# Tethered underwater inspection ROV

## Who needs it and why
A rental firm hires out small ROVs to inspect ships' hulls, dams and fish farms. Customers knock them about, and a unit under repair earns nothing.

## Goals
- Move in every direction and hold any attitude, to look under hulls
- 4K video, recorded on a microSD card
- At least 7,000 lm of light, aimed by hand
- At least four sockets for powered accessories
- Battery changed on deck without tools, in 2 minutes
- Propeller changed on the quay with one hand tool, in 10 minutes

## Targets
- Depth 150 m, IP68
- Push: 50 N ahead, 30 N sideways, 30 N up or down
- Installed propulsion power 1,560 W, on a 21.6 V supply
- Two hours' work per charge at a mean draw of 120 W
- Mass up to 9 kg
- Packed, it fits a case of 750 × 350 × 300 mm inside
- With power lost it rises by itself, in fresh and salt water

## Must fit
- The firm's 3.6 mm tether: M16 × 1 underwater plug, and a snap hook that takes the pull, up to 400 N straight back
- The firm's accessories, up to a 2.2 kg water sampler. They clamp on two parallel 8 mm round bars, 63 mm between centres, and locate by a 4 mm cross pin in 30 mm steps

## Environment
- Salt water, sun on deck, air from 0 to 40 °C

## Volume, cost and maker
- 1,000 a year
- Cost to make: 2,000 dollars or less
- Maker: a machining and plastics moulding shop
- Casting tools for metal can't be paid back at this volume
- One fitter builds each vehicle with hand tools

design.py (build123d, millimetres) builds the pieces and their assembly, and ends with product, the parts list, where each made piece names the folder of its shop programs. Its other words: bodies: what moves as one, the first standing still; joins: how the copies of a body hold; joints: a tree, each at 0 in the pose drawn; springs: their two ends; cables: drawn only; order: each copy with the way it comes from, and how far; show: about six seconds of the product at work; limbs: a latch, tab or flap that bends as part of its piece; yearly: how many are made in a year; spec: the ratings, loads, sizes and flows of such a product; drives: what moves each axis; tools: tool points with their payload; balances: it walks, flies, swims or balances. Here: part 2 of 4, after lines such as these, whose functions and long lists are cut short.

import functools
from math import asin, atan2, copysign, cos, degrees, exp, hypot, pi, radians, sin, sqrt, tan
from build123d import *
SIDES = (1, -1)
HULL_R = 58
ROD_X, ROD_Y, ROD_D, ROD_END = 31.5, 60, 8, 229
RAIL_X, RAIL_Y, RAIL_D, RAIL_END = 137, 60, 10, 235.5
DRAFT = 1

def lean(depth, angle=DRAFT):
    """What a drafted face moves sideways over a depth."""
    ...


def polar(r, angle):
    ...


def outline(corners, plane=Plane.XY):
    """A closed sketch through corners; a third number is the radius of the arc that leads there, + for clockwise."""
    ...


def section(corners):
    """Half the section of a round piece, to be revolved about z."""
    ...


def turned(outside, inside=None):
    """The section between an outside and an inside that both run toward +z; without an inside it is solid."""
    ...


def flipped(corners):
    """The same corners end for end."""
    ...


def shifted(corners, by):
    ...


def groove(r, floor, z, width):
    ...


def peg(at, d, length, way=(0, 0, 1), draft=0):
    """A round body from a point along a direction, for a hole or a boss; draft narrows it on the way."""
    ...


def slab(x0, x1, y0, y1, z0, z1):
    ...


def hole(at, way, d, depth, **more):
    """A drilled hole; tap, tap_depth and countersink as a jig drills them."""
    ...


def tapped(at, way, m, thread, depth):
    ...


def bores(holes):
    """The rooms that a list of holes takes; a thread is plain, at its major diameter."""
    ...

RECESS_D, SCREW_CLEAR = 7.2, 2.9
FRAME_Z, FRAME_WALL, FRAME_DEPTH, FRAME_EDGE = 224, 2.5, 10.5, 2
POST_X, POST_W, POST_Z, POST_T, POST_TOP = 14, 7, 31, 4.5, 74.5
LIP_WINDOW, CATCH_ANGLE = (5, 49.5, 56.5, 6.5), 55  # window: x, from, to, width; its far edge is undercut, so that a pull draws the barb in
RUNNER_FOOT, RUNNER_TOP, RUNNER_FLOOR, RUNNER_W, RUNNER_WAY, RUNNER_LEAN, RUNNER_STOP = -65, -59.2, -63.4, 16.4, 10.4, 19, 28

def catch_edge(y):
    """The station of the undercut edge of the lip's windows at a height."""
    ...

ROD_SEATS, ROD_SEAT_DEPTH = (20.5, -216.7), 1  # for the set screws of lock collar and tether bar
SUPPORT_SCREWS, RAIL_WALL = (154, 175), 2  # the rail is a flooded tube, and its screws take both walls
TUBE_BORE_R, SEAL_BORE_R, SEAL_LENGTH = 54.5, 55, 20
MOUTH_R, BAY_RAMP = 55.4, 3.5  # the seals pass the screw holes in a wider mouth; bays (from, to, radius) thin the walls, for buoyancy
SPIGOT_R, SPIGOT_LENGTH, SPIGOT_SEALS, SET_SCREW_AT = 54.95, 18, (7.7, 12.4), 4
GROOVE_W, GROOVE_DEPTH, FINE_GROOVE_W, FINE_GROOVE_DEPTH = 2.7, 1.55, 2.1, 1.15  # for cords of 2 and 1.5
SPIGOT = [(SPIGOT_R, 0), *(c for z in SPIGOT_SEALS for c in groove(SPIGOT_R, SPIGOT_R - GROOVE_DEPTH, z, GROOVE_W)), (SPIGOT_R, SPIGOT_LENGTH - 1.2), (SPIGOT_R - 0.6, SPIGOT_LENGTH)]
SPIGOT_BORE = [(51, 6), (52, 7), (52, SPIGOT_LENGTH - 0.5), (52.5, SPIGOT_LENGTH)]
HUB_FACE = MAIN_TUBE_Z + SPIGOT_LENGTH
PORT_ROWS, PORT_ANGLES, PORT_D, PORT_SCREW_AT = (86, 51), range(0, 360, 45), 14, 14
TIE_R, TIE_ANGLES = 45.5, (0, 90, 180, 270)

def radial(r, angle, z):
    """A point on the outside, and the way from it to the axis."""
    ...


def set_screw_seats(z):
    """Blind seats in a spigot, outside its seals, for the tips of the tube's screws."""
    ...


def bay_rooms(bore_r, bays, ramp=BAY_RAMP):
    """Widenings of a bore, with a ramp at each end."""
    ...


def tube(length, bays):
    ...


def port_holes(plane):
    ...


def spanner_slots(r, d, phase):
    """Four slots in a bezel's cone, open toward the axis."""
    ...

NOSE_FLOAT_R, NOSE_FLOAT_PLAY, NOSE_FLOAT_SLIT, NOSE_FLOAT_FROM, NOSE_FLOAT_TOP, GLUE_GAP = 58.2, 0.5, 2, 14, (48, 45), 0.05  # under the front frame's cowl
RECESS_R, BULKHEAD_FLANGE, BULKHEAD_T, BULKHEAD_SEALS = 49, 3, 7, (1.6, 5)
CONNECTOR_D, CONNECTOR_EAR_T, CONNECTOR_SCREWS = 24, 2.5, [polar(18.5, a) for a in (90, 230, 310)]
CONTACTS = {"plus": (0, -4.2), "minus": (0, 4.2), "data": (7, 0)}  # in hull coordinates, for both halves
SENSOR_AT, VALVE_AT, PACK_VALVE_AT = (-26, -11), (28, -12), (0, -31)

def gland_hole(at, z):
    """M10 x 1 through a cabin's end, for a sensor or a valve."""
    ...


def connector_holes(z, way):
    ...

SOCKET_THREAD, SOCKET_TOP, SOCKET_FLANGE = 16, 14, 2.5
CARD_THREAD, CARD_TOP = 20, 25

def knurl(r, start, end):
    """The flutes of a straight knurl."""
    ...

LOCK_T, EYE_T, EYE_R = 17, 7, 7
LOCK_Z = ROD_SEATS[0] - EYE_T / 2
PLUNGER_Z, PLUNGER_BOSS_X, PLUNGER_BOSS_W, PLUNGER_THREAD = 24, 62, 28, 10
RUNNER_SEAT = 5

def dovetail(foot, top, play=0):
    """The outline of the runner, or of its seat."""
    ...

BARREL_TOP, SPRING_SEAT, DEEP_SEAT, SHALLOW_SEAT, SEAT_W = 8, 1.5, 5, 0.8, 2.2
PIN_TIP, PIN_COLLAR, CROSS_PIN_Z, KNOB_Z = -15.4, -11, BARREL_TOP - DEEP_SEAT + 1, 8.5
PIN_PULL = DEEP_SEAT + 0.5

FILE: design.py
BARREL = ([(4.3, -12), (PLUNGER_THREAD / 2, -11.3), *groove(PLUNGER_THREAD / 2, 4.35, -2, 2)[:3], (6, 0), (6, BARREL_TOP - 0.3), (5.7, BARREL_TOP)],
          [(3.5, -12), (3.5, SPRING_SEAT), (2.05, SPRING_SEAT), (2.05, BARREL_TOP)])
LOCK_PIN = [(1, PIN_TIP), (2.2, PIN_TIP + 0.7), (2.2, PIN_COLLAR - 1.2), (3.4, PIN_COLLAR - 1.2), (3.4, PIN_COLLAR), (2.45, PIN_COLLAR), (2.45, SPRING_SEAT - PIN_PULL), (2, SPRING_SEAT - PIN_PULL), (2, 15), (1.5, 15.5)]
KNOB_NECK_R, KNOB_BORE, KNOB_PIN_D, KNOB_PIN_Z = 4.5, 4.1, 1.5, 2  # a grooved pin through neck and stem takes the knob's pull and its turn, both ways
LOCK_PIN_HOLES = [hole((2, 0, CROSS_PIN_Z), (-1, 0, 0), 2, 5), hole((2, 0, KNOB_Z + KNOB_PIN_Z), (-1, 0, 0), KNOB_PIN_D, 5)]
LOCK_KNOB = ([(KNOB_NECK_R - 0.3, 0), (KNOB_NECK_R, 0.3), (KNOB_NECK_R, 3.5), (7, 4), (7, 7), (6.5, 7.5)], [(KNOB_BORE / 2, 0), (KNOB_BORE / 2, 6.5), (3, 6.5), (3, 7.5)])
LOCK_KNOB_HOLES = [hole((KNOB_NECK_R, 0, KNOB_PIN_Z), (-1, 0, 0), KNOB_PIN_D, 2 * KNOB_NECK_R + 1)]
LOCK_SPRING = dict(wire=0.6, outer=6.4, active_coils=7, free_length=17, fitted_length=SPRING_SEAT - PIN_COLLAR)


def make_lock_barrel():
    with BuildPart() as part:
        revolve(turned(*BARREL), Axis.Z)
        add([slab(-7, 7, -SEAT_W / 2, SEAT_W / 2, BARREL_TOP - DEEP_SEAT, BARREL_TOP), slab(-SEAT_W / 2, SEAT_W / 2, -7, 7, BARREL_TOP - SHALLOW_SEAT, BARREL_TOP)], mode=Mode.SUBTRACT)
    return part.part


def make_lock_pin():
    with BuildPart() as part:
        revolve(turned(LOCK_PIN), Axis.Z)
        add(bores(LOCK_PIN_HOLES), mode=Mode.SUBTRACT)
    return part.part


def make_lock_knob():
    with BuildPart() as part:
        revolve(turned(*LOCK_KNOB), Axis.Z)
        add(bores(LOCK_KNOB_HOLES), mode=Mode.SUBTRACT)
    return part.part


def coil(spring):
    r, length = spring["outer"] / 2, spring["fitted_length"]
    with BuildPart() as part:
        revolve(turned([(r, 0), (r, length)], [(r - spring["wire"], 0), (r - spring["wire"], length)]), Axis.Z)
    return part.part


def make_lock_spring():
    return coil(LOCK_SPRING)


# ---------------------------------------------------------------- battery cabin

CAP_FLANGE, BATTERY_TUBE_LENGTH = 2, 265
BATTERY_BAYS = [(a, b, 56) for a, b in ((22, 43), (49, 111), (117, 179), (185, 243))]  # the lands between them stiffen the tube and bear the cell carriers
BATTERY_TUBE_Z = LOCK_Z - CAP_FLANGE - BATTERY_TUBE_LENGTH
FRONT_CAP_T, NOSE_RING_TOP, PACK_TIES = 7, 13.5, (0, 180)
NOSE_RAMP = (2.1, 3.6)  # 30 degrees: it pushes the lock pins back until they click into their holes
FRONT_CAP = ([*shifted(flipped(SPIGOT), -CAP_FLANGE), (HULL_R, -CAP_FLANGE), (HULL_R, -1), (HULL_R - 1, 0), (RECESS_R, 0), (RECESS_R, NOSE_RING_TOP - NOSE_RAMP[1]), (RECESS_R - NOSE_RAMP[0], NOSE_RING_TOP)],
             [*shifted(flipped(SPIGOT_BORE), -CAP_FLANGE), (SPIGOT_BORE[0][0], -FRONT_CAP_T), (CONNECTOR_D / 2, -FRONT_CAP_T), (CONNECTOR_D / 2, 0), (42, 0), (42, 3), (45.5, 5), (45.5, NOSE_RING_TOP)])
FRONT_CAP_HOLES = [*set_screw_seats(-CAP_FLANGE - SET_SCREW_AT), *(hole(*radial(RECESS_R, a, PLUNGER_Z - LOCK_Z), 5, 5) for a in (0, 180)),
                   *(tapped((*polar(TIE_R, a), -FRONT_CAP_T), (0, 0, 1), 3, 6.5, 8) for a in PACK_TIES), gland_hole(PACK_VALVE_AT, -FRONT_CAP_T), *connector_holes(0, -1)]
DOME_CENTRE, DOME_TIP, TAIL_FLOOR = -CAP_FLANGE, -59.5, -43  # from the battery tube's end
TETHER_Y, TETHER_SEAT, TETHER_BODY_D, TETHER_EAR_D, HOLDER_Y = 22, -50.5, 21, 8, -2
TAIL_BORE = [(0, DOME_TIP), (0, TAIL_FLOOR), (38, TAIL_FLOOR), (SPIGOT_BORE[0][0], -25, -56), *SPIGOT_BORE]
TAIL_BAYS, TAIL_POCKET = [(-22, 1.5, 54.4)], (7, 28, 6.5)  # they thin the dome, for buoyancy; pocket: radii, depth
TAIL_CAP = ([(sqrt(HULL_R**2 - (DOME_TIP - DOME_CENTRE) ** 2), DOME_TIP), (HULL_R, DOME_CENTRE, -HULL_R), (HULL_R, 0), *SPIGOT], TAIL_BORE)
TAIL_CAP_HOLES = [*set_screw_seats(SET_SCREW_AT), tapped((0, HOLDER_Y, DOME_TIP), (0, 0, 1), 4, 9, 11.5)]
TETHER_HOLES = port_holes(Plane((0, TETHER_Y, TETHER_SEAT), x_dir=(1, 0, 0), z_dir=(0, 0, -1)))
RUNNER_FROM, RUNNER_TO, RUNNER_PITCH = 0.2 - FRAME_Z - RUNNER_STOP, LOCK_Z + RUNNER_SEAT - 0.1, 10
RUNNER_HOLES = [hole((0, RUNNER_FOOT, z - RUNNER_FROM), (0, 1, 0), 4, 3) for z in range(-232, 0, RUNNER_PITCH)]
SHOE_D, SHOE_H, SHOE_Z = 10, -RUNNER_FLOOR - HULL_R - 0.2, (BATTERY_TUBE_Z + SET_SCREW_AT, LOCK_Z - CAP_FLANGE - SET_SCREW_AT)
SHOE_SINK = 0.3  # the screw's head lies below the sole
SHOE = ([(SHOE_D / 2, 0), (SHOE_D / 2, SHOE_H - 1), (SHOE_D / 2 - 1, SHOE_H)], [(1.45, 0), (1.45, SHOE_H - SHOE_SINK - 1.35), (2.8 + SHOE_SINK, SHOE_H)])


def make_battery_tube():
    return tube(BATTERY_TUBE_LENGTH, BATTERY_BAYS)


def make_battery_front_cap():
    with BuildPart() as part:
        revolve(turned(*FRONT_CAP), Axis.Z)
        add(bores(FRONT_CAP_HOLES), mode=Mode.SUBTRACT)
    return part.part


def tether_seat(grow=0):
    """The outline of the tether socket's flange, from its axis."""
    with BuildSketch() as sketch:
        Circle(TETHER_BODY_D / 2 + grow)
        SlotCenterToCenter(2 * PORT_SCREW_AT, TETHER_EAR_D + 2 * grow)
    return sketch.sketch


def tail_pocket():
    """Thins the dome's floor, clear of the tether socket and the ring holder's screw."""
    inner, outer, _ = TAIL_POCKET
    with BuildSketch() as sketch:
        Circle(outer)
        with Locations((0, HOLDER_Y)):
            Circle(inner, mode=Mode.SUBTRACT)
        split(bisect_by=Plane.ZX.offset(3), keep=Keep.BOTTOM)
        fillet([v for v in sketch.vertices() if abs(v.Y - 3) < 0.01], 6.5)
    return sketch.sketch


def make_tail_cap():
    with BuildPart() as part:
        revolve(turned(*TAIL_CAP), Axis.Z)
        add(bay_rooms(SPIGOT_BORE[0][0], TAIL_BAYS, 2 * BAY_RAMP), mode=Mode.SUBTRACT)
        extrude(Pos(0, 0, TAIL_FLOOR) * tail_pocket(), amount=-TAIL_POCKET[2], mode=Mode.SUBTRACT)
        extrude(Pos(0, TETHER_Y, TETHER_SEAT) * tether_seat(0.5), amount=-12, mode=Mode.SUBTRACT)
        add(bores([*TAIL_CAP_HOLES, *TETHER_HOLES]), mode=Mode.SUBTRACT)
    return part.part


def runner_section():
    with BuildSketch() as sketch:
        add(dovetail(RUNNER_FOOT, RUNNER_TOP))
        with Locations((0, RUNNER_FLOOR)):
            Rectangle(RUNNER_WAY, RUNNER_WAY, align=(Align.CENTER, Align.MIN), mode=Mode.SUBTRACT)
    return sketch.sketch


def make_battery_guide():
    """The runner: it carries the battery's nose all the way from the rear frame to the lock collar."""
    with BuildPart() as part:
        extrude(runner_section(), amount=RUNNER_TO - RUNNER_FROM, dir=(0, 0, 1))
        add(bores(RUNNER_HOLES), mode=Mode.SUBTRACT)
    return part.part


def make_battery_shoe():
    with BuildPart() as part:
        revolve(turned(*SHOE), Axis.Z)
    return part.part


# ---------------------------------------------------------------- tail latch and tether bracket

PLATE_Z = BATTERY_TUBE_Z + DOME_TIP  # the plate's origin is the dome's tip
PLATE_R, PLATE_T, PLATE_W, PLATE_RIM_R, PLATE_PAD = 81, 2.5, 56, 61.5, -3.2
PLATE_CENTRE, FINGER_HOLE = PLATE_R + PLATE_PAD, (-28, 16)  # hole: y, radius
HINGE_Y, HINGE_Z, PIN_D = 66.5, -267, 3
LUG_X, LUG_W = 23.8, 3
LUG = [(52, 22), (55, 23.3), (66, 33.5), (72.3, 39.5), (73, 51.5), (71, 55.5), (62.5, 55.5), (61, 45), (55.5, 29.5)]  # y, z
PLATE_HOLES = [hole((sx * (LUG_X + LUG_W / 2), HINGE_Y, HINGE_Z - PLATE_Z), (-sx, 0, 0), PIN_D, LUG_W + 1.5) for sx in SIDES]
FOOT_HOOK_W, FOOT_ROOT, BARB_ROOT, BARB_TIP, FOOT_TOE = 5.4, (-13, -1), -64.6, -66.9, 37.5  # two barbs catch in the windows of the frame's lip
BARB_FACE = [(y, 0.3 - FRAME_Z - catch_edge(y) - PLATE_Z) for y in (BARB_ROOT, BARB_TIP)]
FOOT_HOOK = [(-58.8, 23.5), (-61.3, 25.4), (-64.3, 28.3), *BARB_FACE, (BARB_TIP + 0.02, BARB_FACE[1][1] + 1), (BARB_ROOT, FOOT_TOE), (-62.4, FOOT_TOE), (-59.5, 26)]
HOLDER_T, HOLDER_SLOT, RING_D, RING_WIRE = 9, (3.4, 8.6, 5.6), 35, 2.5  # slot: from y, to y, depth
HOLDER_HOLES = [hole((0, 0, 0), (0, 0, 1), 4.5, HOLDER_T + 0.5, countersink=9)]
LEVER_W, LEVER_TOP, LEVER_FOOT, LEVER_WALL, LEVER_NOSE, LEVER_HEEL = 44, 8, -3.2, 2, 20, -6  # from the hinge
SWITCH_PINS, SWITCH_W, SWITCH_TRAVEL, THUMB_Z = (5.5, 16), 8, 4.4, 12  # the switch slides on two pins, one each side of the thumb
SWITCH_FROM, SWITCH_TO, SWITCH_BEVEL = 4.5, 25.3, 30
SWITCH_FOOT, SWITCH_TOP, THUMB_TOP = PIN_D / 2 + 0.2, LEVER_TOP - LEVER_WALL - 0.2, LEVER_TOP + 3
SWITCH_Y, SWITCH_SEAT, SWITCH_SPIGOT = (SWITCH_FOOT + SWITCH_TOP) / 2, LEVER_HEEL + 1.4, 4.2  # the spring stands in a seat and on a spigot
LEVER_HOLES = [*(hole((sx * LEVER_W / 2, 0, z), (-sx, 0, 0), d, LEVER_W / 2 - 2) for z, d in ((0, PIN_D + 0.2), *((z, PIN_D) for z in SWITCH_PINS)) for sx in SIDES),
               hole((0, SWITCH_Y, LEVER_HEEL + LEVER_WALL), (0, 0, -1), 3.6, LEVER_HEEL + LEVER_WALL - SWITCH_SEAT)]
SWITCH_SPRING = dict(wire=0.35, outer=3.4, active_coils=9, free_length=12.5, fitted_length=SWITCH_FROM - SWITCH_SEAT)
BAR_T, BAR_ARCH_R, EYE_PLATE_T, EYE_FILLET = 10, 59.5, 6, 5.2
BAR_Z, BAR_TOP, BAR_FOOT = ROD_SEATS[1] - BAR_T / 2, ROD_Y + EYE_R, ROD_Y - EYE_R - 2
BAR_HOLES = [tapped((sx * ROD_X, BAR_TOP, BAR_T / 2), (0, -1, 0), 3, 4.5, 4.5) for sx in SIDES]
HOOK_Y, HOOK_Z, THIMBLE_R, THIMBLE_Z, BALL_Z, TETHER_D = 87.5, -234, 11, -291, -329, 3.6
EYE_HEEL, EYE_BACK, EYE_TOP = HINGE_Y + LEVER_TOP - LEVER_WALL + 0.2, -244, 96  # the switch slides down the eye's upright back, and snaps under its heel
EYE_OUTSIDE = [(BAR_Z + BAR_T, BAR_FOOT), (BAR_Z + BAR_T, 74), (-228, EYE_TOP), (-241, EYE_TOP), (EYE_BACK, 83), (EYE_BACK, EYE_HEEL), (BAR_Z - 3, EYE_HEEL), (BAR_Z, EYE_HEEL - 3), (BAR_Z, BAR_FOOT)]  # z, y
EYE_OPENING = [(-220.5, 78), (-230.5, 91.5), (-237.2, 91.5), (-240, 78)]


def ball_shell(r, centre):
    return Pos(0, 0, centre) * Solid.make_sphere(r, Plane.YZ)


def plate_moulding():
    with BuildPart() as part:
        add(ball_shell(PLATE_R, PLATE_CENTRE) - ball_shell(PLATE_R - PLATE_T, PLATE_CENTRE))
        with BuildSketch(Plane.XY.offset(PLATE_PAD - 1)) as plan:
            Circle(PLATE_RIM_R)
            for sx in SIDES:
                with Locations((sx * (PLATE_W / 2 - 650), 0)):
                    Circle(650, mode=Mode.INTERSECT)
            fillet(plan.vertices().filter_by(lambda v: v.Y < -40), 12)
            with Locations((0, TETHER_Y)):
                add(tether_seat(1.5), mode=Mode.SUBTRACT)
            with Locations((0, FINGER_HOLE[0])):
                Circle(FINGER_HOLE[1], mode=Mode.SUBTRACT)
        extrude(amount=50, mode=Mode.INTERSECT)
        add(peg((0, HOLDER_Y, -2), 11, 2))
        root, tip = Vector(0, *LUG[0]), Vector(0, *LUG[4])
        with BuildSketch(Plane(root + (root - tip) / 2, x_dir=(1, 0, 0), z_dir=tip - root)) as wedge:
            with GridLocations(2 * LUG_X, 0, 2, 1):
                Polygon(*((s * (LUG_W / 2 - lean(abs(y), 1.2)), s * y) for s in SIDES for y in (-20, 0, 20)), align=None)
        add(Solid.extrude(outline(LUG, Plane.YZ.offset(-40)).face(), (80, 0, 0)) & extrude(wedge.sketch, amount=90, dir=tip - root, mode=Mode.PRIVATE))
        for sx in SIDES:
            extrude(outline(FOOT_HOOK, Plane.YZ.offset(sx * LIP_WINDOW[0])), amount=FOOT_HOOK_W / 2, both=True)
        add(peg((0, HOLDER_Y, -4), 4.5, 5), mode=Mode.SUBTRACT)
    return part.part


def make_pressure_plate():
    """A strap over the dome: its foot hooks into the frame's lip, and a thumb that presses below its hole lifts it out again."""
    with BuildPart() as part:
        add(plate_moulding())
        add(bores(PLATE_HOLES), mode=Mode.SUBTRACT)
    return part.part


def holder_outline():
    with BuildSketch() as sketch:
        with Locations((0, 1)):
            SlotOverall(22, 15, rotation=90)
    return sketch.sketch


def make_ring_holder():
    y0, y1, depth = HOLDER_SLOT
    with BuildPart() as part:
        extrude(holder_outline(), amount=HOLDER_T)
        add([slab(-9, 9, y0, y1, HOLDER_T - depth, HOLDER_T), *bores(HOLDER_HOLES)], mode=Mode.SUBTRACT)
    return part.part


def lever_moulding():
    with BuildPart() as part:
        plan = Plane.ZX.offset(LEVER_FOOT)
        with BuildSketch(plan):
            with Locations(((LEVER_NOSE + LEVER_HEEL) / 2, 0)):
                RectangleRounded(LEVER_NOSE - LEVER_HEEL, LEVER_W, 3)
        extrude(amount=LEVER_TOP - LEVER_FOOT, taper=0.6)
        fillet(part.faces().sort_by(Axis.Y)[-1].edges(), 1.5)
        with BuildSketch(plan):
            with Locations(((LEVER_NOSE + LEVER_HEEL) / 2, 0)):
                RectangleRounded(LEVER_NOSE - LEVER_HEEL - 2 * LEVER_WALL + 0.2, LEVER_W - 2 * LEVER_WALL + 0.2, 1)
        extrude(amount=LEVER_TOP - LEVER_FOOT - LEVER_WALL, taper=0.6, mode=Mode.SUBTRACT)
        ceiling = LEVER_TOP - LEVER_WALL
        with BuildSketch(plan):
            with Locations(*(((LEVER_NOSE + LEVER_HEEL) / 2, sx * (SWITCH_W / 2 + 1.1)) for sx in SIDES)):
                Rectangle(LEVER_NOSE - LEVER_HEEL - LEVER_WALL, 1.4)
        extrude(amount=ceiling + 0.5 - LEVER_FOOT, taper=-0.6)
        post = -FRAME_Z - POST_Z - HINGE_Z
        add([slab(sx * POST_X - POST_W / 2 - 0.5, sx * POST_X + POST_W / 2 + 0.5, ceiling - 1, LEVER_TOP, post - POST_T - 4.5, post + 1.3) for sx in SIDES], mode=Mode.SUBTRACT)
        add(slab(-SWITCH_W / 2 - 0.2, SWITCH_W / 2 + 0.2, ceiling - 1, LEVER_TOP, THUMB_Z - 2 - SWITCH_TRAVEL, THUMB_Z + 2), mode=Mode.SUBTRACT)
        mouth, throat = SWITCH_W / 2 + 0.4, SWITCH_W / 2 + 0.4 - lean(ceiling - LEVER_FOOT, 0.6)
        extrude(outline([(-mouth, LEVER_FOOT), (mouth, LEVER_FOOT), (throat, ceiling), (-throat, ceiling)], Plane.XY.offset(LEVER_NOSE - 4)), amount=5, mode=Mode.SUBTRACT)
    return part.part


def make_lock_lever():
    with BuildPart() as part:
        add(lever_moulding())
        add(bores(LEVER_HOLES), mode=Mode.SUBTRACT)
    return part.part


def make_slide_switch():
    with BuildPart() as part:
        side = [(SWITCH_FOOT, SWITCH_FROM), (SWITCH_TOP, SWITCH_FROM), (SWITCH_TOP, THUMB_Z - 2), (THUMB_TOP, THUMB_Z - 1.9), (THUMB_TOP, THUMB_Z + 1.9), (SWITCH_TOP, THUMB_Z + 2),
                (SWITCH_TOP, SWITCH_TO), (SWITCH_TOP - 0.8, SWITCH_TO), (SWITCH_FOOT, SWITCH_TO - lean(SWITCH_TOP - 0.8 - SWITCH_FOOT, SWITCH_BEVEL))]
        extrude(outline(side, Plane.YZ), amount=SWITCH_W / 2, both=True, taper=0.6)
        add(peg((0, SWITCH_Y, SWITCH_FROM + 1), 2.3, SWITCH_SPIGOT + 1, (0, 0, -1)))
    return part.part


def make_switch_spring():
    return coil(SWITCH_SPRING)


def bar_outline():
    """The tether eye seen from behind: a bar across the upper rods, and the plate that stands on it."""
    with BuildSketch() as sketch:
        with Locations((0, ROD_Y)):
            SlotCenterToCenter(2 * ROD_X, 2 * EYE_R)
            Rectangle(EYE_PLATE_T, EYE_TOP + 1 - ROD_Y, align=(Align.CENTER, Align.MIN))
        Circle(BAR_ARCH_R, mode=Mode.SUBTRACT)
        fillet([v for v in sketch.vertices() if abs(v.Y - BAR_TOP) < 0.01 and abs(v.X) < EYE_PLATE_T], EYE_FILLET)
    return sketch.sketch

def eye_outline():
    """The tether eye seen from the side, from the bar's rear face: x up, y forward."""
    own = lambda corners: [(y, z - BAR_Z) for z, y in corners]
    with BuildSketch() as sketch:
        Polygon(*own(EYE_OUTSIDE), align=None)
        fillet([v for v in sketch.vertices() if v.X > EYE_HEEL + 1], 3)
        with BuildSketch(mode=Mode.SUBTRACT) as opening:
            Polygon(*own(EYE_OPENING), align=None)
            fillet(opening.vertices(), 2.5)
    return sketch.sketch


def make_tether_eye():
    """Eye and bar in one, cut from an extrusion."""
    with BuildPart() as part:
        extrude(Plane.YZ * eye_outline(), amount=ROD_X + EYE_R + 1, both=True)
        extrude(bar_outline(), amount=40, both=True, mode=Mode.INTERSECT)
        add([*(peg((sx * ROD_X, ROD_Y, 0), ROD_D + 0.2, BAR_T) for sx in SIDES), *bores(BAR_HOLES)], mode=Mode.SUBTRACT)
    return part.part


# ---------------------------------------------------------------- lamps
# Arm coordinates: z along the pivot from the toothed face, y along the arm. Head coordinates: z along the beam from the back.

PIVOT_Y, PIVOT_Z, ARM_RISE = 82, 159, 41
HEAD_R, HEAD_BAND_R, HEAD_LENGTH, HEAD_TILT, HEAD_FRONT = 26, 27, 78, 12, (81.5, 49)
ARM_Z, ARM_ROOT, ARM_ROOT_R, ARM_SPREAD, ARM_WALL = -2.5, 11, 13.3, 7, 2.4
ARM_EYE_R, ARM_EYE_T = 7.5, 11
SEAT_T, ARM_RIB_X = 3.5, 10.5
TEETH, TOOTH_H, TOOTH_FROM = 12, 0.6, 4.2
HEAD_SCREW_Z, HEAD_SCREW_ANGLE, HEAD_SCREW_SEAT = 29.5, 26, 37
POCKET_FROM, POCKET_TO, POCKET_W, POCKET_Z, POCKET_FLOOR, POCKET_RISE = 41, 62, 9.5, -5.5, 11.7, 5  # the oblong pocket of that screw; its floor rises toward the pivot
SUPPORT_R, SUPPORT_T, SUPPORT_POST_D, SUPPORT_BASE, SUPPORT_FOOT = 7, 11, 10, -14.5, 29
SUPPORT_RIB_T, SUPPORT_RIB_H, SUPPORT_RIB_LENGTH = 2, 5, 13.6
# The arm turns on the knob's stud and on the short pilot of an insert, whose knurled head takes the knob's pull
PIVOT_D, PIVOT_PILOT, PIVOT_HEAD_D, PIVOT_NECK, PIVOT_END, PIVOT_THREAD, STUD_BORE = 7.3, 2, 9, 5, 8.5, 6.8, 5.25
PIVOT_SLEEVE = [(PIVOT_D / 2 - 0.4, -PIVOT_PILOT), (PIVOT_D / 2, 0.4 - PIVOT_PILOT), (PIVOT_D / 2, PIVOT_NECK), (PIVOT_HEAD_D / 2, PIVOT_NECK), (PIVOT_HEAD_D / 2, PIVOT_END - 0.4), (PIVOT_HEAD_D / 2 - 0.4, PIVOT_END)]
PIVOT_HOLE = tapped((0, 0, -PIVOT_PILOT), (0, 0, 1), 5, PIVOT_THREAD, PIVOT_THREAD + 1.7)
SUPPORT_HOLES = [hole((0, SUPPORT_BASE, z - PIVOT_Z), (0, -1, 0), 3.4, 6) for z in SUPPORT_SCREWS]
BACK_FLANGE, BACK_T, BACK_THREAD, BACK_SEAL_R = 2, 11, 48, 24.4
BACK_ROOM_R, BACK_PLATE, BACK_FLOOR = 21.3, 7.6, 3.4
DECK, DECK_TOP, GLASS_SEAT, GLASS_D, GLASS_T, LAMP_THREAD = 51, 55, 64, 42, 5, 46
LED_SEAT, LED_D, LED_T, LED_WIRE_Y = 54.4, 20, 1.6, 13.5  # the LED's board lies in a recess, and its wires come up beside it
REFLECTOR_R, REFLECTOR_SEAT, REFLECTOR_FOOT = 18.5, 62.7, 57.8  # the reflector hangs by its flange, clear of glass, pads and wires
DRIVER_ROOM_R, DRIVER_ROOM_RIB, DRIVER_PILOT_R = 23.35, 15.5, 11.5
TRIM_RINGS, DRIVER_SCREW_AT = (59, 66.5), 14
LAMP_BODY = ([(HEAD_R - 0.3, BACK_FLANGE), (HEAD_R, BACK_FLANGE + 0.3), (HEAD_R, 53), (HEAD_BAND_R, 54.5), *(c for z in TRIM_RINGS for c in groove(HEAD_BAND_R, HEAD_BAND_R - 1.1, z - 0.9, 1.8)), (HEAD_BAND_R, HEAD_LENGTH - 0.8), (HEAD_BAND_R - 0.8, HEAD_LENGTH)],
             [(BACK_SEAL_R + 0.4, BACK_FLANGE), (BACK_SEAL_R, BACK_FLANGE + 0.8), (BACK_SEAL_R, 6.5), (BACK_THREAD / 2, 6.5), (BACK_THREAD / 2, 12), (BACK_THREAD / 2 + 0.2, 12), (BACK_THREAD / 2 + 0.2, 14), (DRIVER_PILOT_R, 14), (DRIVER_PILOT_R, DECK), (0, DECK),
              (0, DECK_TOP), *groove(17.5, 23, DECK_TOP, 5.5)[1:], (17.5, REFLECTOR_SEAT), (REFLECTOR_R + 0.05, REFLECTOR_SEAT), (REFLECTOR_R + 0.05, GLASS_SEAT),
              (GLASS_D / 2 + 0.05, GLASS_SEAT), *groove(GLASS_D / 2 + 0.05, GLASS_D / 2 + 1.2, GLASS_SEAT + 1, FINE_GROOVE_W), (GLASS_D / 2 + 0.05, 68.1), (GLASS_D / 2 + 0.4, 68.6),
              (LAMP_THREAD / 2, 68.6), (LAMP_THREAD / 2 + 0.2, 68.6), (LAMP_THREAD / 2 + 0.2, 70.6), (LAMP_THREAD / 2, 70.6), (LAMP_THREAD / 2, HEAD_LENGTH - 1.2), (LAMP_THREAD / 2 + 1.2, HEAD_LENGTH)])
LAMP_HOLES = [tapped((0, -HEAD_R, HEAD_SCREW_Z), (0, 1, 0), 4, 6.3, 8), hole((0, LED_WIRE_Y, DECK_TOP), (0, 0, -1), 4.5, 7), *(tapped((s * DRIVER_SCREW_AT, 0, DECK_TOP), (0, 0, -1), 3, 7, 7) for s in SIDES)]
LAMP_BACK = ([(HEAD_R - 1.2, 0), (HEAD_R, 1.2, -1.2), (HEAD_R, BACK_FLANGE), (BACK_SEAL_R - 0.05, BACK_FLANGE), *groove(BACK_SEAL_R - 0.05, BACK_SEAL_R - 1.2, 3.1, FINE_GROOVE_W), (BACK_SEAL_R - 0.05, 6),
              (BACK_THREAD / 2 - 0.7, 6), (BACK_THREAD / 2 - 0.7, 7.6), (BACK_THREAD / 2, 7.6), (BACK_THREAD / 2, BACK_T), (BACK_THREAD / 2 - 0.7, BACK_T + 0.7)],
             [(PORT_D / 2 + 0.5, 0), (PORT_D / 2, 0.5), (PORT_D / 2, BACK_PLATE), (BACK_ROOM_R, BACK_PLATE), (BACK_ROOM_R, BACK_T + 0.7)])
LAMP_BACK_HOLES = [*port_holes(Plane((0, 0, 0), x_dir=(1, 0, 0), z_dir=(0, 0, -1)))[1:], *(hole((s * 20.5, 0, 0), (0, 0, 1), 3, 2.5) for s in SIDES)]  # two for a pin spanner
LAMP_BEZEL = ([(LAMP_THREAD / 2 - 0.7, 0), (LAMP_THREAD / 2, 0.7), (LAMP_THREAD / 2, 6.6), (LAMP_THREAD / 2 - 0.6, 7.2)], [(17.5, 0), (17.5, 2), (21.6, 7.2)])
LAMP_SPANNER_R, LAMP_SPANNER_D, LAMP_SPANNER_FLOOR = 18.5, 6, 1.5
REFLECTOR = ([(6, REFLECTOR_FOOT), (12, 60.5), (17.3, 61.7), (17.3, REFLECTOR_SEAT), (REFLECTOR_R, REFLECTOR_SEAT), (REFLECTOR_R, GLASS_SEAT - 0.3)],
             [(5, REFLECTOR_FOOT), (10.5, 61.5), (16.5, GLASS_SEAT - 0.3)])


def head_place(hand=1):
    """A head in its arm's coordinates, turned so that its screw faces outward and down."""
    return Pos(0, *HEAD_FRONT) * Rot(HEAD_TILT, 0, 0) * Pos(0, 0, -HEAD_LENGTH) * Rot(0, 0, hand * HEAD_SCREW_ANGLE)


def teeth(z, count, grow=0):
    """Radial ridges of 90 degrees that stand on the plane z."""
    h = TOOTH_H + grow
    ridge = Solid.extrude(outline([(-h - 0.3, z - 0.3), (h + 0.3, z - 0.3), (0, z + h)], Plane.YZ.offset(TOOTH_FROM - 4 * grow)).face(), (2.5 + 30 * grow, 0, 0))
    return [Rot(0, 0, 360 / count * k) * ridge for k in range(count)]


def arm_room(wall=ARM_WALL):
    """The hollow of the arm, with a pin that cores the eye's neck."""
    cone = peg((0, ARM_ROOT + wall, ARM_Z), 2 * (ARM_ROOT_R + lean(wall, ARM_SPREAD) - wall), 75, (0, 1, 0), -ARM_SPREAD)
    return cone.fuse(peg((0, 3.6 + wall, -ARM_EYE_T / 2), 10.6 - 2 * wall, 10, (0, 1, 0), -DRAFT))


def head_screw_hole():
    seat, axis = ((head_place() * Pos(0, y, HEAD_SCREW_Z)).position for y in (-HEAD_SCREW_SEAT, 0))
    return hole(seat, (axis - seat).normalized(), 4.4, HEAD_SCREW_SEAT - HEAD_R + 1)


def head_screw_way():
    """An oblong pocket in the arm's side, with a round floor that leads down to the seat of the head's screw."""
    r, length = POCKET_W / 2 + 0.5, POCKET_TO - POCKET_FROM
    with BuildPart() as pocket:
        with BuildSketch(Plane.YZ.offset(POCKET_FLOOR - 1)):
            with Locations(((POCKET_FROM + POCKET_TO) / 2, POCKET_Z)):
                SlotOverall(length, POCKET_W)
        extrude(amount=60, taper=-DRAFT)
        trough = outline([(r, r), (r, -r, -r - 0.01), (80, -2 * r), (80, 2 * r)], Plane.XZ).face()
        add(Pos(POCKET_FLOOR, POCKET_TO + 1, POCKET_Z) * Solid.extrude(trough, (lean(2 * length, POCKET_RISE), -2 * length, 0)), mode=Mode.INTERSECT)
        add(head_place() * slab(-90, 90, -HEAD_SCREW_SEAT, 90, -40, 120), mode=Mode.SUBTRACT)
    return pocket.part


def arm_solid():
    with BuildPart() as part:
        add(peg((0, ARM_ROOT, ARM_Z), 2 * ARM_ROOT_R, 80, (0, 1, 0), -ARM_SPREAD))
        fillet(part.faces().sort_by(Axis.Y)[0].edges(), 2.5)
        with BuildSketch(Plane.XY.offset(ARM_Z)) as eye:
            Circle(ARM_EYE_R)
            Polygon((-5, 0), (5, 0), (7, ARM_ROOT + 1), (-7, ARM_ROOT + 1), align=None)
        extrude(eye.sketch, amount=-ARM_Z, taper=DRAFT)
        extrude(eye.sketch, amount=-ARM_EYE_T - ARM_Z, taper=DRAFT)
        add([Rot(0, 0, 90 - ARM_RISE) * tooth for tooth in teeth(0, TEETH)])
        add([peg((0, 0, ARM_Z), PIVOT_D + 0.25, 1 - ARM_Z), peg((0, 0, ARM_Z), STUD_BORE, ARM_EYE_T, (0, 0, -1), -0.5), head_place() * peg((0, 0, -5), 2 * HEAD_R, HEAD_LENGTH)], mode=Mode.SUBTRACT)
    return part.part


def arm_boss():
    """What the arm's core leaves standing: a rib that carries the seat of the head's screw."""
    ring = lambda y, x, half: outline([(x + 3, -half, -half**2 / 6 - 1.5), (40, -half), (40, half), (x + 3, half)], Plane.XZ.offset(-y).shift_origin((0, y, POCKET_Z))).face().outer_wire()
    return Solid.make_loft([ring(0, ARM_RIB_X, 7.4), ring(110, ARM_RIB_X + lean(110, 0.7), 6.1)], ruled=True) - (head_place() * slab(-40, 40, SEAT_T - HEAD_SCREW_SEAT, 40, -40, 120))


def arm_moulding():
    with BuildPart() as part:
        add(arm_solid())
        add([arm_room() - arm_boss(), head_screw_way()], mode=Mode.SUBTRACT)
    return part.part


def make_port_arm():
    with BuildPart() as part:
        add(arm_moulding())
        add(bores([head_screw_hole()]), mode=Mode.SUBTRACT)
    return part.part


def make_starboard_arm():
    with BuildPart() as part:
        add(make_port_arm())
        mirror(about=Plane.YZ, mode=Mode.REPLACE)
    return part.part


ARM_FLOAT_FOOT, ARM_FLOAT_TOP = 14, 60


def make_arm_float():
    """Fills the arm up to the head, with a flat for the rib of the head's screw; from the pivot along z."""
    r, length = ARM_ROOT_R + lean(ARM_FLOAT_FOOT - ARM_ROOT, ARM_SPREAD) - ARM_WALL - GLUE_GAP, ARM_FLOAT_TOP - ARM_FLOAT_FOOT
    flat = [(ARM_RIB_X - GLUE_GAP + lean(z, 0.7), z) for z in (ARM_FLOAT_FOOT, ARM_FLOAT_TOP)]
    with BuildPart() as part:
        add(peg((0, 0, ARM_FLOAT_FOOT), 2 * r, length, draft=-ARM_SPREAD))
        extrude(outline([(-20, ARM_FLOAT_FOOT), *flat, (-20, ARM_FLOAT_TOP)], Plane.XZ), amount=20, both=True, mode=Mode.INTERSECT)
    return part.part


def support_saddle():
    """The seat on the rail, and the core that hollows the post."""
    rail = RAIL_Y - PIVOT_Y
    return peg((0, rail, -40), RAIL_D, 90).fuse(peg((0, rail, SUPPORT_T / 2), 3.6, -rail - SUPPORT_R + 1.2, (0, 1, 0), DRAFT))


def support_moulding():
    middle = SUPPORT_T / 2
    with BuildPart() as part:
        with BuildSketch(Plane.XY.offset(middle)) as boss:
            Circle(SUPPORT_R)
        extrude(boss.sketch, amount=middle, both=True, taper=DRAFT)
        fillet(part.faces().sort_by(Axis.Z)[-1].edges(), 1)
        add(peg((0, -4, middle), SUPPORT_POST_D, -SUPPORT_BASE - 3, (0, -1, 0)))
        with BuildSketch(Plane.XY.offset(middle)) as foot:
            with Locations((0, SUPPORT_BASE - 2.75)):
                RectangleRounded(10.6, 5.7, 1.2)
        extrude(foot.sketch, amount=SUPPORT_FOOT / 2, both=True, taper=0.6)
        with BuildSketch(Plane.XY.offset(middle)) as rib:
            with Locations((0, SUPPORT_BASE + SUPPORT_RIB_H)):
                Rectangle(SUPPORT_RIB_T, SUPPORT_RIB_H + 1, align=(Align.CENTER, Align.MAX))
        extrude(rib.sketch, amount=SUPPORT_RIB_LENGTH / 2, both=True, taper=DRAFT)
        add(support_saddle(), mode=Mode.SUBTRACT)
        add(teeth(0, 2 * TEETH, 0.05), mode=Mode.SUBTRACT)
    return part.part


def make_lamp_support():
    with BuildPart() as part:
        add(support_moulding())
        revolve(turned(PIVOT_SLEEVE), Axis.Z, mode=Mode.SUBTRACT)
        add(bores(SUPPORT_HOLES), mode=Mode.SUBTRACT)
    return part.part


def make_pivot_sleeve():
    with BuildPart() as part:
        revolve(turned(PIVOT_SLEEVE), Axis.Z)
        add(bores([PIVOT_HOLE]), mode=Mode.SUBTRACT)
    return part.part


def driver_room():
    """The pocket behind the LED's deck; a rib leaves metal for the arm's screw."""
    with BuildSketch() as sketch:
        Circle(DRIVER_ROOM_R)
        with Locations((0, -DRIVER_ROOM_RIB - 7)):
            Circle(7, mode=Mode.SUBTRACT)
        fillet([v for v in sketch.vertices() if v.Y < -DRIVER_ROOM_RIB and abs(v.X) > 1], 6.5)
    return sketch.sketch


def make_lamp_body():
    with BuildPart() as part:
        revolve(turned(*LAMP_BODY), Axis.Z)
        extrude(driver_room(), amount=DECK, mode=Mode.SUBTRACT)
        add([peg((0, 0, LED_SEAT), LED_D + 0.5, DECK_TOP - LED_SEAT), *bores(LAMP_HOLES)], mode=Mode.SUBTRACT)
    return part.part


def back_pocket():
    """Thins the back on one side of the socket and its screws."""
    with BuildSketch() as sketch:
        Circle(BACK_ROOM_R - 0.2)
        Circle(PORT_D / 2 + 2.5, mode=Mode.SUBTRACT)
        split(bisect_by=Plane.ZX.offset(3.7))
        fillet([v for v in sketch.vertices() if v.Y < 4], 3.2)
    return sketch.sketch


def make_lamp_back():
    with BuildPart() as part:
        revolve(turned(*LAMP_BACK), Axis.Z)
        for turn in (0, 180):
            extrude(Pos(0, 0, BACK_FLOOR) * Rot(0, 0, turn) * back_pocket(), amount=BACK_T, mode=Mode.SUBTRACT)
        add(bores(LAMP_BACK_HOLES), mode=Mode.SUBTRACT)
    return part.part


def make_lamp_bezel():
    with BuildPart() as part:
        revolve(turned(*LAMP_BEZEL), Axis.Z)
        extrude(Pos(0, 0, LAMP_SPANNER_FLOOR) * spanner_slots(LAMP_SPANNER_R, LAMP_SPANNER_D, 0), amount=7, mode=Mode.SUBTRACT)
    return part.part


def make_reflector():
    with BuildPart() as part:
        revolve(turned(*REFLECTOR), Axis.Z)
    return part.part


# ---------------------------------------------------------------- inside the cabins

BOARD_T, BOARD_D, PAD_T = 1.6, 99, 0.5
SINK_LENGTH, FIN_T, SINK_BOSS_R = 60, 3, 3.6
SHORT_SPACER, LONG_SPACER, CARRIER_SPACER = 5, 18, 8
CARRIER_D, CARRIER_T = 101.6, 2  # takes the modules' heat through pads, and gives it to the nose cap through paste on its rim
POWER_Z = HUB_FACE + SINK_LENGTH + SHORT_SPACER
CONTROL_Z = POWER_Z + BOARD_T + LONG_SPACER
CARRIER_Z = CONTROL_Z + BOARD_T + CARRIER_SPACER
DRIVE_L, DRIVE_W, DRIVE_R, DRIVE_SCREWS = 57, 28, 26.5, [(-17.5, -10.5), (17.5, 10.5)]
CAMERA_SCREWS, CAMERA_SLOT_Y = [(0, -12), (0, 12)], -24
MODULE_SIZE, MODULE_X, MODULE_ROW_Y, MODULE_PAD = (26, 40, 7), 21, 17.3, (22, 28, 1.2)
# Three layers of two groups of four cells lie along the bottom of the tube, as the keel; their station trims the vehicle level
CELL_D, CELL_LENGTH, CELL_PITCH, CELL_RING_R, LAYERS = 18.4, 65.2, 19.8, 40.2, 3
CELL_RING = [polar(CELL_RING_R, (2 * k + 1) * degrees(asin(CELL_PITCH / 2 / CELL_RING_R)) - 90) for k in range(3)]
CELL_GROUP = [*CELL_RING, (CELL_PITCH / 2, CELL_RING[0][1] + CELL_PITCH)]
CELLS = [(side * x, y) for side in SIDES for x, y in CELL_GROUP]
# A layer is welded up between two holders, whose floors keep the strips off the cans' rims; the strips of two layers are screwed together by tabs above the cells
STRIP_T, STRIP_RIM, DIMPLE_D, TAB_X, TAB_W, TAB_FOOT, TAB_RIM, TAB_HOLE = 0.3, 6, 5, 17, 14, -18, 5, 3.2
# The tabs are staggered, so that the driver's way to each screw lies 12 or more from all other live metal; the bridge's only takes a tap
LOW_TAB, TALL_TAB, BRIDGE_TAB = (TAB_X, 1, TAB_W), (TAB_X, 18, TAB_W), (0, 7, 8)  # the hole's x and y, width
LAYER_TABS = [LOW_TAB, TALL_TAB, LOW_TAB, BRIDGE_TAB]  # from the front
CUP_FLOOR, CUP_R, CUP_TOP, CUP_WINDOW, TONGUE_W, TONGUE_TOP = 1, 10.4, 7.3, 9, 14, 9
CELL_SEAT = STRIP_T + CUP_FLOOR
LAYER_PITCH = CELL_LENGTH + 2 * CELL_SEAT
CARRIER_RING = (52.4, TUBE_BORE_R - 0.2, 4.5)  # radii, height
BOARD_SPACER, TRIM_SPACER, PACK_SPACER, PACK_BOARD_T, PACK_ROD = 16, 58, 60, 2.4, 295  # the trim spacers place the cells so that the vehicle hangs level
BATTERY_BOARD_Z = LOCK_Z - FRONT_CAP_T - BOARD_SPACER - PACK_BOARD_T
STRIP_Z = [BATTERY_BOARD_Z - TRIM_SPACER - k * LAYER_PITCH for k in range(LAYERS + 1)]  # where the layers meet, from the front
PACK_BOSS = (LAYER_PITCH - PACK_SPACER) / 2
PACK_TIES_AT = [polar(TIE_R, a) for a in PACK_TIES]
MAIN_PLUG_R, MAIN_PLUG_TURN, MAIN_PLUG_PITCH, MAIN_PLUG_H, MAIN_PIN_HOLE = 35, 315, 11, 30, 4.2
MAIN_PADS = {pole: polar(MAIN_PLUG_R + s * MAIN_PLUG_PITCH / 2, MAIN_PLUG_TURN) for pole, s in zip(("plus", "minus"), SIDES)}
DRIVER_SIZE, DRIVER_Y = (36, 25), -2.5
DRIVER_SCREWS = [(s * DRIVER_SCREW_AT, -DRIVER_Y) for s in SIDES]


def drive_plane(angle, face):
    """A thruster drive on one face of a fin: x forward, z away from the fin."""
    normal = Vector(*polar(face, angle + 90), 0)
    return Plane(Vector(*polar(DRIVE_R, angle), HUB_FACE + SINK_LENGTH / 2) + normal * (FIN_T / 2 + PAD_T), x_dir=(0, 0, 1), z_dir=normal)


DRIVE_PLANES = [drive_plane(a, face) for a in TIE_ANGLES for face in SIDES]
SINK_HOLES = [tapped(p.from_local_coords((x, y, -PAD_T)) - Vector(0, 0, HUB_FACE), -p.z_dir, 2.5, FIN_T + 1, FIN_T + 1) for p in DRIVE_PLANES for x, y in DRIVE_SCREWS]


def sink_section():
    with BuildSketch() as sketch:
        Rectangle(2 * TIE_R, FIN_T)
        Rectangle(FIN_T, 2 * TIE_R)
        fillet([v for v in sketch.vertices() if hypot(v.X, v.Y) < FIN_T], 2)
        with PolarLocations(TIE_R, len(TIE_ANGLES)):
            Circle(SINK_BOSS_R)
            Circle(1.7, mode=Mode.SUBTRACT)
    return sketch.sketch


def make_heat_sink():
    with BuildPart() as part:
        extrude(sink_section(), amount=SINK_LENGTH)
        add(bores(SINK_HOLES), mode=Mode.SUBTRACT)
    return part.part


def card(size, holes, d):
    """The outline of a board or pad: round, or with rounded corners."""
    with BuildSketch() as sketch:
        RectangleRounded(*size, 2) if isinstance(size, tuple) else Circle(size / 2)
        with Locations(*holes):
            Circle(d / 2, mode=Mode.SUBTRACT)
    return sketch.sketch


TIES = [polar(TIE_R, a) for a in TIE_ANGLES]
BOARDS = {"drive": ((DRIVE_L, DRIVE_W), DRIVE_SCREWS, 2.7), "power": (BOARD_D, TIES, 3.2), "control": (BOARD_D, TIES, 3.2),
          "battery": (BOARD_D, [(0, s * TIE_R) for s in SIDES], 3.2), "lamp": (DRIVER_SIZE, DRIVER_SCREWS, 3.2)}


def bare_board(kind, thickness=BOARD_T):
    with BuildPart() as part:
        extrude(card(*BOARDS[kind]), amount=thickness)
    return part.part


def make_drive_board():
    return bare_board("drive")


def make_power_board():
    with BuildPart() as part:
        add(bare_board("power"))
        add([peg((*at, 0), MAIN_PIN_HOLE, BOARD_T) for at in MAIN_PADS.values()], mode=Mode.SUBTRACT)
    return part.part


def make_control_board():
    return bare_board("control")


def make_battery_board():
    return bare_board("battery", PACK_BOARD_T)


def make_lamp_driver():
    return bare_board("lamp")


def pad_outline(kind):
    """A heat-conducting pad under a board; each screw lies in a notch from the nearest edge."""
    (length, width), screws, d = BOARDS[kind]
    with BuildSketch() as sketch:
        RectangleRounded(length, width, 2)
        for x, y in screws:
            way = Vector(x, 0).normalized() if length / 2 - abs(x) < width / 2 - abs(y) else Vector(0, y).normalized()
            SlotCenterPoint(Vector(x, y) + way * 3, (x, y), d + 0.5, mode=Mode.SUBTRACT)
    return sketch.sketch


def make_thermal_pad():
    with BuildPart() as part:
        extrude(pad_outline("drive"), amount=PAD_T)
    return part.part


def make_driver_pad():
    with BuildPart() as part:
        extrude(pad_outline("lamp"), amount=PAD_T)
    return part.part


def module_pad_outline():
    with BuildSketch() as sketch:
        RectangleRounded(*MODULE_PAD[:2], 2)
    return sketch.sketch


def make_module_pad():
    with BuildPart() as part:
        extrude(module_pad_outline(), amount=MODULE_PAD[2])
    return part.part


def carrier_outline():
    with BuildSketch() as sketch:
        add(card(CARRIER_D, TIES, 3.4))
        with Locations(*CAMERA_SCREWS):
            Circle(1.45, mode=Mode.SUBTRACT)
        with Locations((0, CAMERA_SLOT_Y)):
            SlotOverall(12, 6, mode=Mode.SUBTRACT)
        with PolarLocations(39, 4, start_angle=45):
            SlotOverall(30, 12, rotation=90, mode=Mode.SUBTRACT)
    return sketch.sketch


def make_camera_carrier():
    with BuildPart() as part:
        extrude(carrier_outline(), amount=CARRIER_T)
    return part.part


def cell_patch(groups, rim):
    """What lies over the ends of one group of four cells, or of both."""
    with BuildSketch() as sketch:
        Polygon(*CELL_GROUP, *[(-x, y) for x, y in CELL_GROUP[::-1]] * (groups - 1), align=None)
        offset(amount=rim)
    return sketch.sketch


def cell_cups(carrier):
    """Eight cups on an insulating floor, a boss for each pack rod, and a tongue between the tabs; a carrier has a ring that bears in the tube."""
    inner, outer, height = CARRIER_RING
    with BuildPart() as part:
        with BuildSketch(Plane.XY.offset(STRIP_T)):
            add(cell_patch(2, CUP_R - 0.5))
            with Locations((0, TONGUE_TOP)):
                RectangleRounded(TONGUE_W, 24, 2, align=(Align.CENTER, Align.MAX))
            if carrier:
                with BuildSketch():
                    Circle(inner + 0.5)
                    Circle(CELL_RING_R + 2, mode=Mode.SUBTRACT)
                    split(bisect_by=Plane.ZX, keep=Keep.BOTTOM)
        extrude(amount=CUP_FLOOR)
        add([peg((*at, STRIP_T), 2 * CUP_R, CUP_TOP - STRIP_T, draft=DRAFT) for at in CELLS])
        for side, tie in zip(SIDES, PACK_TIES_AT):
            with BuildSketch(Plane.XY.offset(STRIP_T)):
                SlotCenterPoint((Vector(tie) + Vector(side * CELL_RING[-1][0], CELL_RING[-1][1])) / 2, tie, 7)
            extrude(amount=PACK_BOSS - STRIP_T, taper=DRAFT)
            add(peg((*tie, 0), 6, STRIP_T))
        if carrier:
            revolve(section([(inner, STRIP_T), (outer, STRIP_T), (outer - lean(height), height), (inner + lean(height), height)]), Axis.Z)
        add([peg((*at, CELL_SEAT), CELL_D + 0.15, CUP_TOP, draft=-DRAFT) for at in CELLS], mode=Mode.SUBTRACT)
        add([*(peg((*at, 0), CUP_WINDOW, CELL_SEAT) for at in CELLS), *(peg((*tie, 0), 3.2, PACK_BOSS, draft=-DRAFT) for tie in PACK_TIES_AT)], mode=Mode.SUBTRACT)
    return part.part


def make_cell_holder():
    return cell_cups(False)


def make_cell_carrier():
    return cell_cups(True)


def strip_outline(groups, tab):
    x, y, width = tab
    with BuildSketch() as sketch:
        add(cell_patch(groups, STRIP_RIM))
        with Locations((x, TAB_FOOT)):
            RectangleRounded(width, y + TAB_RIM - TAB_FOOT, 2, align=(Align.CENTER, Align.MIN))
    return sketch.sketch


def cell_strip(groups, tab):
    """A plate with a tab, and a dimple that reaches each cell through the holder's floor."""
    dimple = lambda z: Solid.make_cone(DIMPLE_D / 2 + CUP_FLOOR, DIMPLE_D / 2, CUP_FLOOR, Plane.XY.offset(z))
    with BuildPart() as part:
        extrude(strip_outline(groups, tab), amount=STRIP_T)
        with Locations(*CELLS[: groups * len(CELL_GROUP)]):
            add(dimple(STRIP_T))
            add(dimple(0), mode=Mode.SUBTRACT)
        add(peg((*tab[:2], 0), TAB_HOLE, STRIP_T), mode=Mode.SUBTRACT)
    return part.part


def make_right_strip():
    return cell_strip(1, LOW_TAB)


def make_left_strip():
    with BuildPart() as part:
        add(make_right_strip())
        mirror(about=Plane.YZ, mode=Mode.REPLACE)
    return part.part


def make_right_tall_strip():
    return cell_strip(1, TALL_TAB)


def make_left_tall_strip():
    with BuildPart() as part:
        add(make_right_tall_strip())
        mirror(about=Plane.YZ, mode=Mode.REPLACE)
    return part.part


def make_cell_bridge():
    return cell_strip(2, BRIDGE_TAB)


# ---------------------------------------------------------------- bought parts

HEADS = {"ISO4762": {2.5: (4.5, 2.5), 3: (5.5, 3), 4: (7, 4)}, "ISO7380": {2.5: (4.7, 1.4), 3: (5.7, 1.65), 4: (7.6, 2.2)},
         "ISO10642": {2.5: (5.6, 1.55), 3: (6.72, 1.86), 4: (8.96, 2.48)}, "TAPPING": {2.2: (4.2, 1.83), 2.9: (5.5, 2.41)}}


def round_part(outside, inside=None):
    with BuildPart() as part:
        revolve(turned(outside, inside), Axis.Z)
    return part.part


def screw(kind, d, length):
    """A standard screw, from the face that bears on the work, with its socket or cross recess."""
    r, tip = d / 2, 0.12 * d
    head, h = HEADS.get(kind, {}).get(d, (d, 0))
    shank = [(0.1 * d, -length), (r, 0.8 * d - length)] if kind == "TAPPING" else [(r - tip, -length), (r, tip - length)]
    crown = {"ISO4762": [(r, 0), (head / 2, 0), (head / 2, 0.9 * h), (head / 2 - 0.1 * h, h)],
             "ISO7380": [(r, 0), (head / 2, 0), (head / 2, 0.15 * h), (0.2 * head, h, -0.55 * head)],
             "TAPPING": [(r, 0), (head / 2, 0), (head / 2, 0.5 * h), (0.33 * head, h)],
             "ISO10642": [(r, -h), (head / 2, 0)]}.get(kind, [(r, 0)])
    with BuildPart() as part:
        revolve(turned(shank + crown), Axis.Z)
        with BuildSketch(Plane.XY.offset(crown[-1][1])):
            if kind == "TAPPING":
                Rectangle(d, 0.25 * d)
                Rectangle(0.25 * d, d)
            else:
                RegularPolygon({"ISO4762": 0.4, "ISO4026": 0.25}.get(kind, 0.31) * d, 6, major_radius=False)
        extrude(amount=-0.45 * d if kind != "ISO7380" else -0.35 * d, mode=Mode.SUBTRACT)
    return part.part


def threaded_rod(length):
    return round_part([(1.15, -length), (1.5, 0.36 - length), (1.5, 0)])


def gripping_pin(d, length, start, end):
    """A pin whose grooves or knurl stand proud between two stations; they are drawn as they sit in the hole."""
    r, crest = d / 2, d / 2 + 0.04
    return round_part([(0.4 * d, 0), (r, 0.1 * d), (r, start), (crest, start + 0.1), (crest, end - 0.3), (r, end), (r, length - 0.1 * d), (0.4 * d, length)])


def ring(bore, outside, height, z=0):
    return round_part([(outside / 2, z), (outside / 2, z + height)], [(bore / 2, z), (bore / 2, z + height)])


def o_ring(bore, cord):
    with BuildPart() as part:
        Torus((bore + cord) / 2, cord / 2)
    return part.part


def make_nut():
    with BuildPart() as part:
        with BuildSketch():
            RegularPolygon(2.75, 6, major_radius=False)
            Circle(1.5, mode=Mode.SUBTRACT)
        extrude(amount=2.4)
        revolve(turned([(2.6, 2.4), (2.6, 3.6), (2.2, 4)], [(1.5, 2.4), (1.5, 4)]), Axis.Z)
    return part.part


def make_shaft_clip():
    with BuildPart() as part:
        add(ring(3.2, 7, 0.6))
        add(slab(0, 4, -1.3, 1.3, 0, 0.6), mode=Mode.SUBTRACT)
    return part.part


def make_cell():
    """Flat-topped: the plus cap lies level with the can's crimped rim."""
    top = CELL_LENGTH
    return round_part([(8.8, 0), (CELL_D / 2, 0.5), (CELL_D / 2, top - 0.5), (8.8, top), (6.2, top), (6.2, top - 1), (4.2, top - 1), (4.2, top)])


THERMISTOR = (4, 2, 8)


def make_thermistor():
    """A potted bead, in the coordinates of the cell that it lies on."""
    w, h, length = THERMISTOR
    with BuildPart() as part:
        add(slab(-w / 2, w / 2, CELL_D / 2 - 1, CELL_D / 2 + h, -length / 2, length / 2))
        Cylinder(CELL_D / 2 + 0.02, length, mode=Mode.SUBTRACT)
    return part.part


SOCKET_SEAL_Z, SOCKET_FOOT, SOCKET_BORE = -3.2, -7, (9, 4)  # bore: diameter, floor
# A ring of cord 1 is stretched into each socket's mouth, under the overhang of a half dovetail, and stays there when the port is open
MOUTH_INSET, MOUTH_GROOVE_W, MOUTH_GROOVE_DEPTH, MOUTH_OVERHANG = 3, 1.4, 0.75, 0.2  # inset: from the thread's crest to the ring's bore
TAIL_SOCKET_TOP, TAIL_SOCKET_BODY, TAIL_SCREW_SEAT = 26.5, 15.5, 12


def flanged_socket(thread, top, bore, body=(24, SOCKET_FLANGE), seat=SOCKET_FLANGE, boss=4.4):
    """A sealed panel socket with two counterbored ears; a groove round its spigot and one in its mouth take the seals."""
    spigot, (d, height), inner, floor = PORT_D / 2 - 0.04, body, thread / 2 - MOUTH_INSET, top - MOUTH_GROOVE_DEPTH
    mouth = [(inner + MOUTH_OVERHANG, top), (inner, floor), (inner + MOUTH_GROOVE_W, floor), (inner + MOUTH_GROOVE_W, top)]
    with BuildPart() as part:
        revolve(turned([(spigot - 0.5, SOCKET_FOOT), (spigot, SOCKET_FOOT + 0.8), *groove(spigot, spigot - FINE_GROOVE_DEPTH, SOCKET_SEAL_Z - FINE_GROOVE_W / 2, FINE_GROOVE_W), (spigot, 0), (d / 2, 0), (d / 2, height),
                        (thread / 2, height), (thread / 2, top - 0.3), (thread / 2 - 0.3, top)],
                       [(0, SOCKET_FOOT), (0, bore[1]), (bore[0] / 2, bore[1]), (bore[0] / 2, top), *mouth]), Axis.Z)
        with BuildSketch():
            SlotCenterToCenter(2 * PORT_SCREW_AT, TETHER_EAR_D)
            Circle(10, mode=Mode.SUBTRACT)
        extrude(amount=seat)
        for s in SIDES:
            add(peg((s * PORT_SCREW_AT, 0, seat), 6.8, boss - seat))
            add([peg((s * PORT_SCREW_AT, 0, seat), 5.1, boss), peg((s * PORT_SCREW_AT, 0, 0), SCREW_CLEAR, seat)], mode=Mode.SUBTRACT)
    return part.part


def make_socket():
    return flanged_socket(SOCKET_THREAD, SOCKET_TOP, SOCKET_BORE)


def make_card_socket():
    return flanged_socket(CARD_THREAD, CARD_TOP, (12.5, 10))


def make_tail_socket():
    bore = SOCKET_BORE[0], SOCKET_BORE[1] + TAIL_SOCKET_TOP - SOCKET_TOP
    return flanged_socket(SOCKET_THREAD, TAIL_SOCKET_TOP, bore, (TETHER_BODY_D, TAIL_SOCKET_BODY), TAIL_SCREW_SEAT, TAIL_SOCKET_BODY)


PLUG_END, PLUG_NUT_R, PLUG_RIBS = 44, 9.2, (28.5, 30.5, 32.5, 34.5)

def make_plug():
    """An overmoulded plug with a knurled coupling nut, a ribbed grip and a slotted strain relief, in its socket's coordinates."""
    nose = SOCKET_BORE[0] / 2 - 0.05
    ribs = [c for z in PLUG_RIBS for c in groove(8.4, 7.9, z, 0.7)]
    with BuildPart() as part:
        revolve(turned([(8.7, 6), (PLUG_NUT_R, 6.5), (PLUG_NUT_R, 18), (8.4, 19), (6.8, 19), (6.8, 22.5), (8, 22.5), (8.4, 24), *ribs, (8.4, 36), (5, 38.5), (4.3, 38.5), (3.6, PLUG_END)],
                       [(SOCKET_THREAD / 2, 6), (SOCKET_THREAD / 2, SOCKET_TOP), (nose, SOCKET_TOP), (nose, SOCKET_BORE[1] + 0.5), (0, SOCKET_BORE[1] + 0.5), (0, PLUG_END)]), Axis.Z)
        add(knurl(PLUG_NUT_R, 8.5, 19), mode=Mode.SUBTRACT)
        for z, turn in ((39.5, 0), (41.8, 90)):
            slots = ring(6, 10, 1, z) - slab(-0.6, 0.6, -6, 6, z, z + 1)
            add(Rot(0, 0, turn) * slots, mode=Mode.SUBTRACT)
    return part.part


def seal_flange(r):
    """A flange that bears on z = 0, with the groove for a face seal just outside its spigot."""
    return [(r, 0), (r + 0.7, 0), (r + 0.7, 1.15), (r + 2.8, 1.15), (r + 2.8, 0), (r + 4, 0), (r + 4, 3)]


CONNECTOR_FOOT, CONNECTOR_KEY_Y, CONTACT_D = -9, 7.6, 4
# The plug's seal shuts the socket only for the last 1.8 of its way, and pushes 0.45 ml into an air chamber of 4 ml: 0.11 bar, 3 N; 4 N with 1 ml of water in it
PLUG_SEAL_Z, SOCKET_FLOOR, AIR_CHAMBER = 5, -1, 20
POLES = [CONTACTS[pole] for pole in ("plus", "minus")]


def connector_half(foot, outside, inside=None):
    """A plain spigot, a flange with a face seal, and three ears."""
    r = CONNECTOR_D / 2 - 0.05
    with BuildPart() as part:
        revolve(turned([(r - 0.8, foot), (r, foot + 0.8), *seal_flange(r), *outside], inside), Axis.Z)
        with BuildSketch():
            for at in CONNECTOR_SCREWS:
                SlotCenterPoint(Vector(at) * 0.8, at, 7)
            Circle(r + 3.5, mode=Mode.SUBTRACT)
            with Locations(*CONNECTOR_SCREWS):
                Circle(SCREW_CLEAR / 2, mode=Mode.SUBTRACT)
        extrude(amount=CONNECTOR_EAR_T)
    return part.part


def make_battery_socket():
    """A key in its bore meets the plug's flat; of its contacts the two poles are drawn, which cross the air chamber in insulating sleeves."""
    foot, floor = CONNECTOR_FOOT - AIR_CHAMBER, SOCKET_FLOOR - AIR_CHAMBER
    with BuildPart() as part:
        add(connector_half(foot, [(12, 3), (12, 10.5)], [(0, foot), (0, floor), (9, floor), (9, 9.5), (9.7, 10.5)]))
        add(slab(-5.5, 5.5, CONNECTOR_KEY_Y + 0.2, 9.5, floor, 3.3))
        for at in POLES:
            add([peg((*at, floor), CONTACT_D + 2, AIR_CHAMBER), peg((*at, SOCKET_FLOOR), CONTACT_D - 0.1, 7)])
    return part.part


def make_battery_plug():
    with BuildPart() as part:
        add(connector_half(CONNECTOR_FOOT, [(8.95, 3), *groove(8.95, 7.8, PLUG_SEAL_Z, FINE_GROOVE_W), (8.95, 14), (8.2, 14.8)]))
        add([slab(-9, 9, CONNECTOR_KEY_Y, 10, 10.4, 15), *(peg((*at, 7.5), CONTACT_D, 8) for at in POLES)], mode=Mode.SUBTRACT)
    return part.part
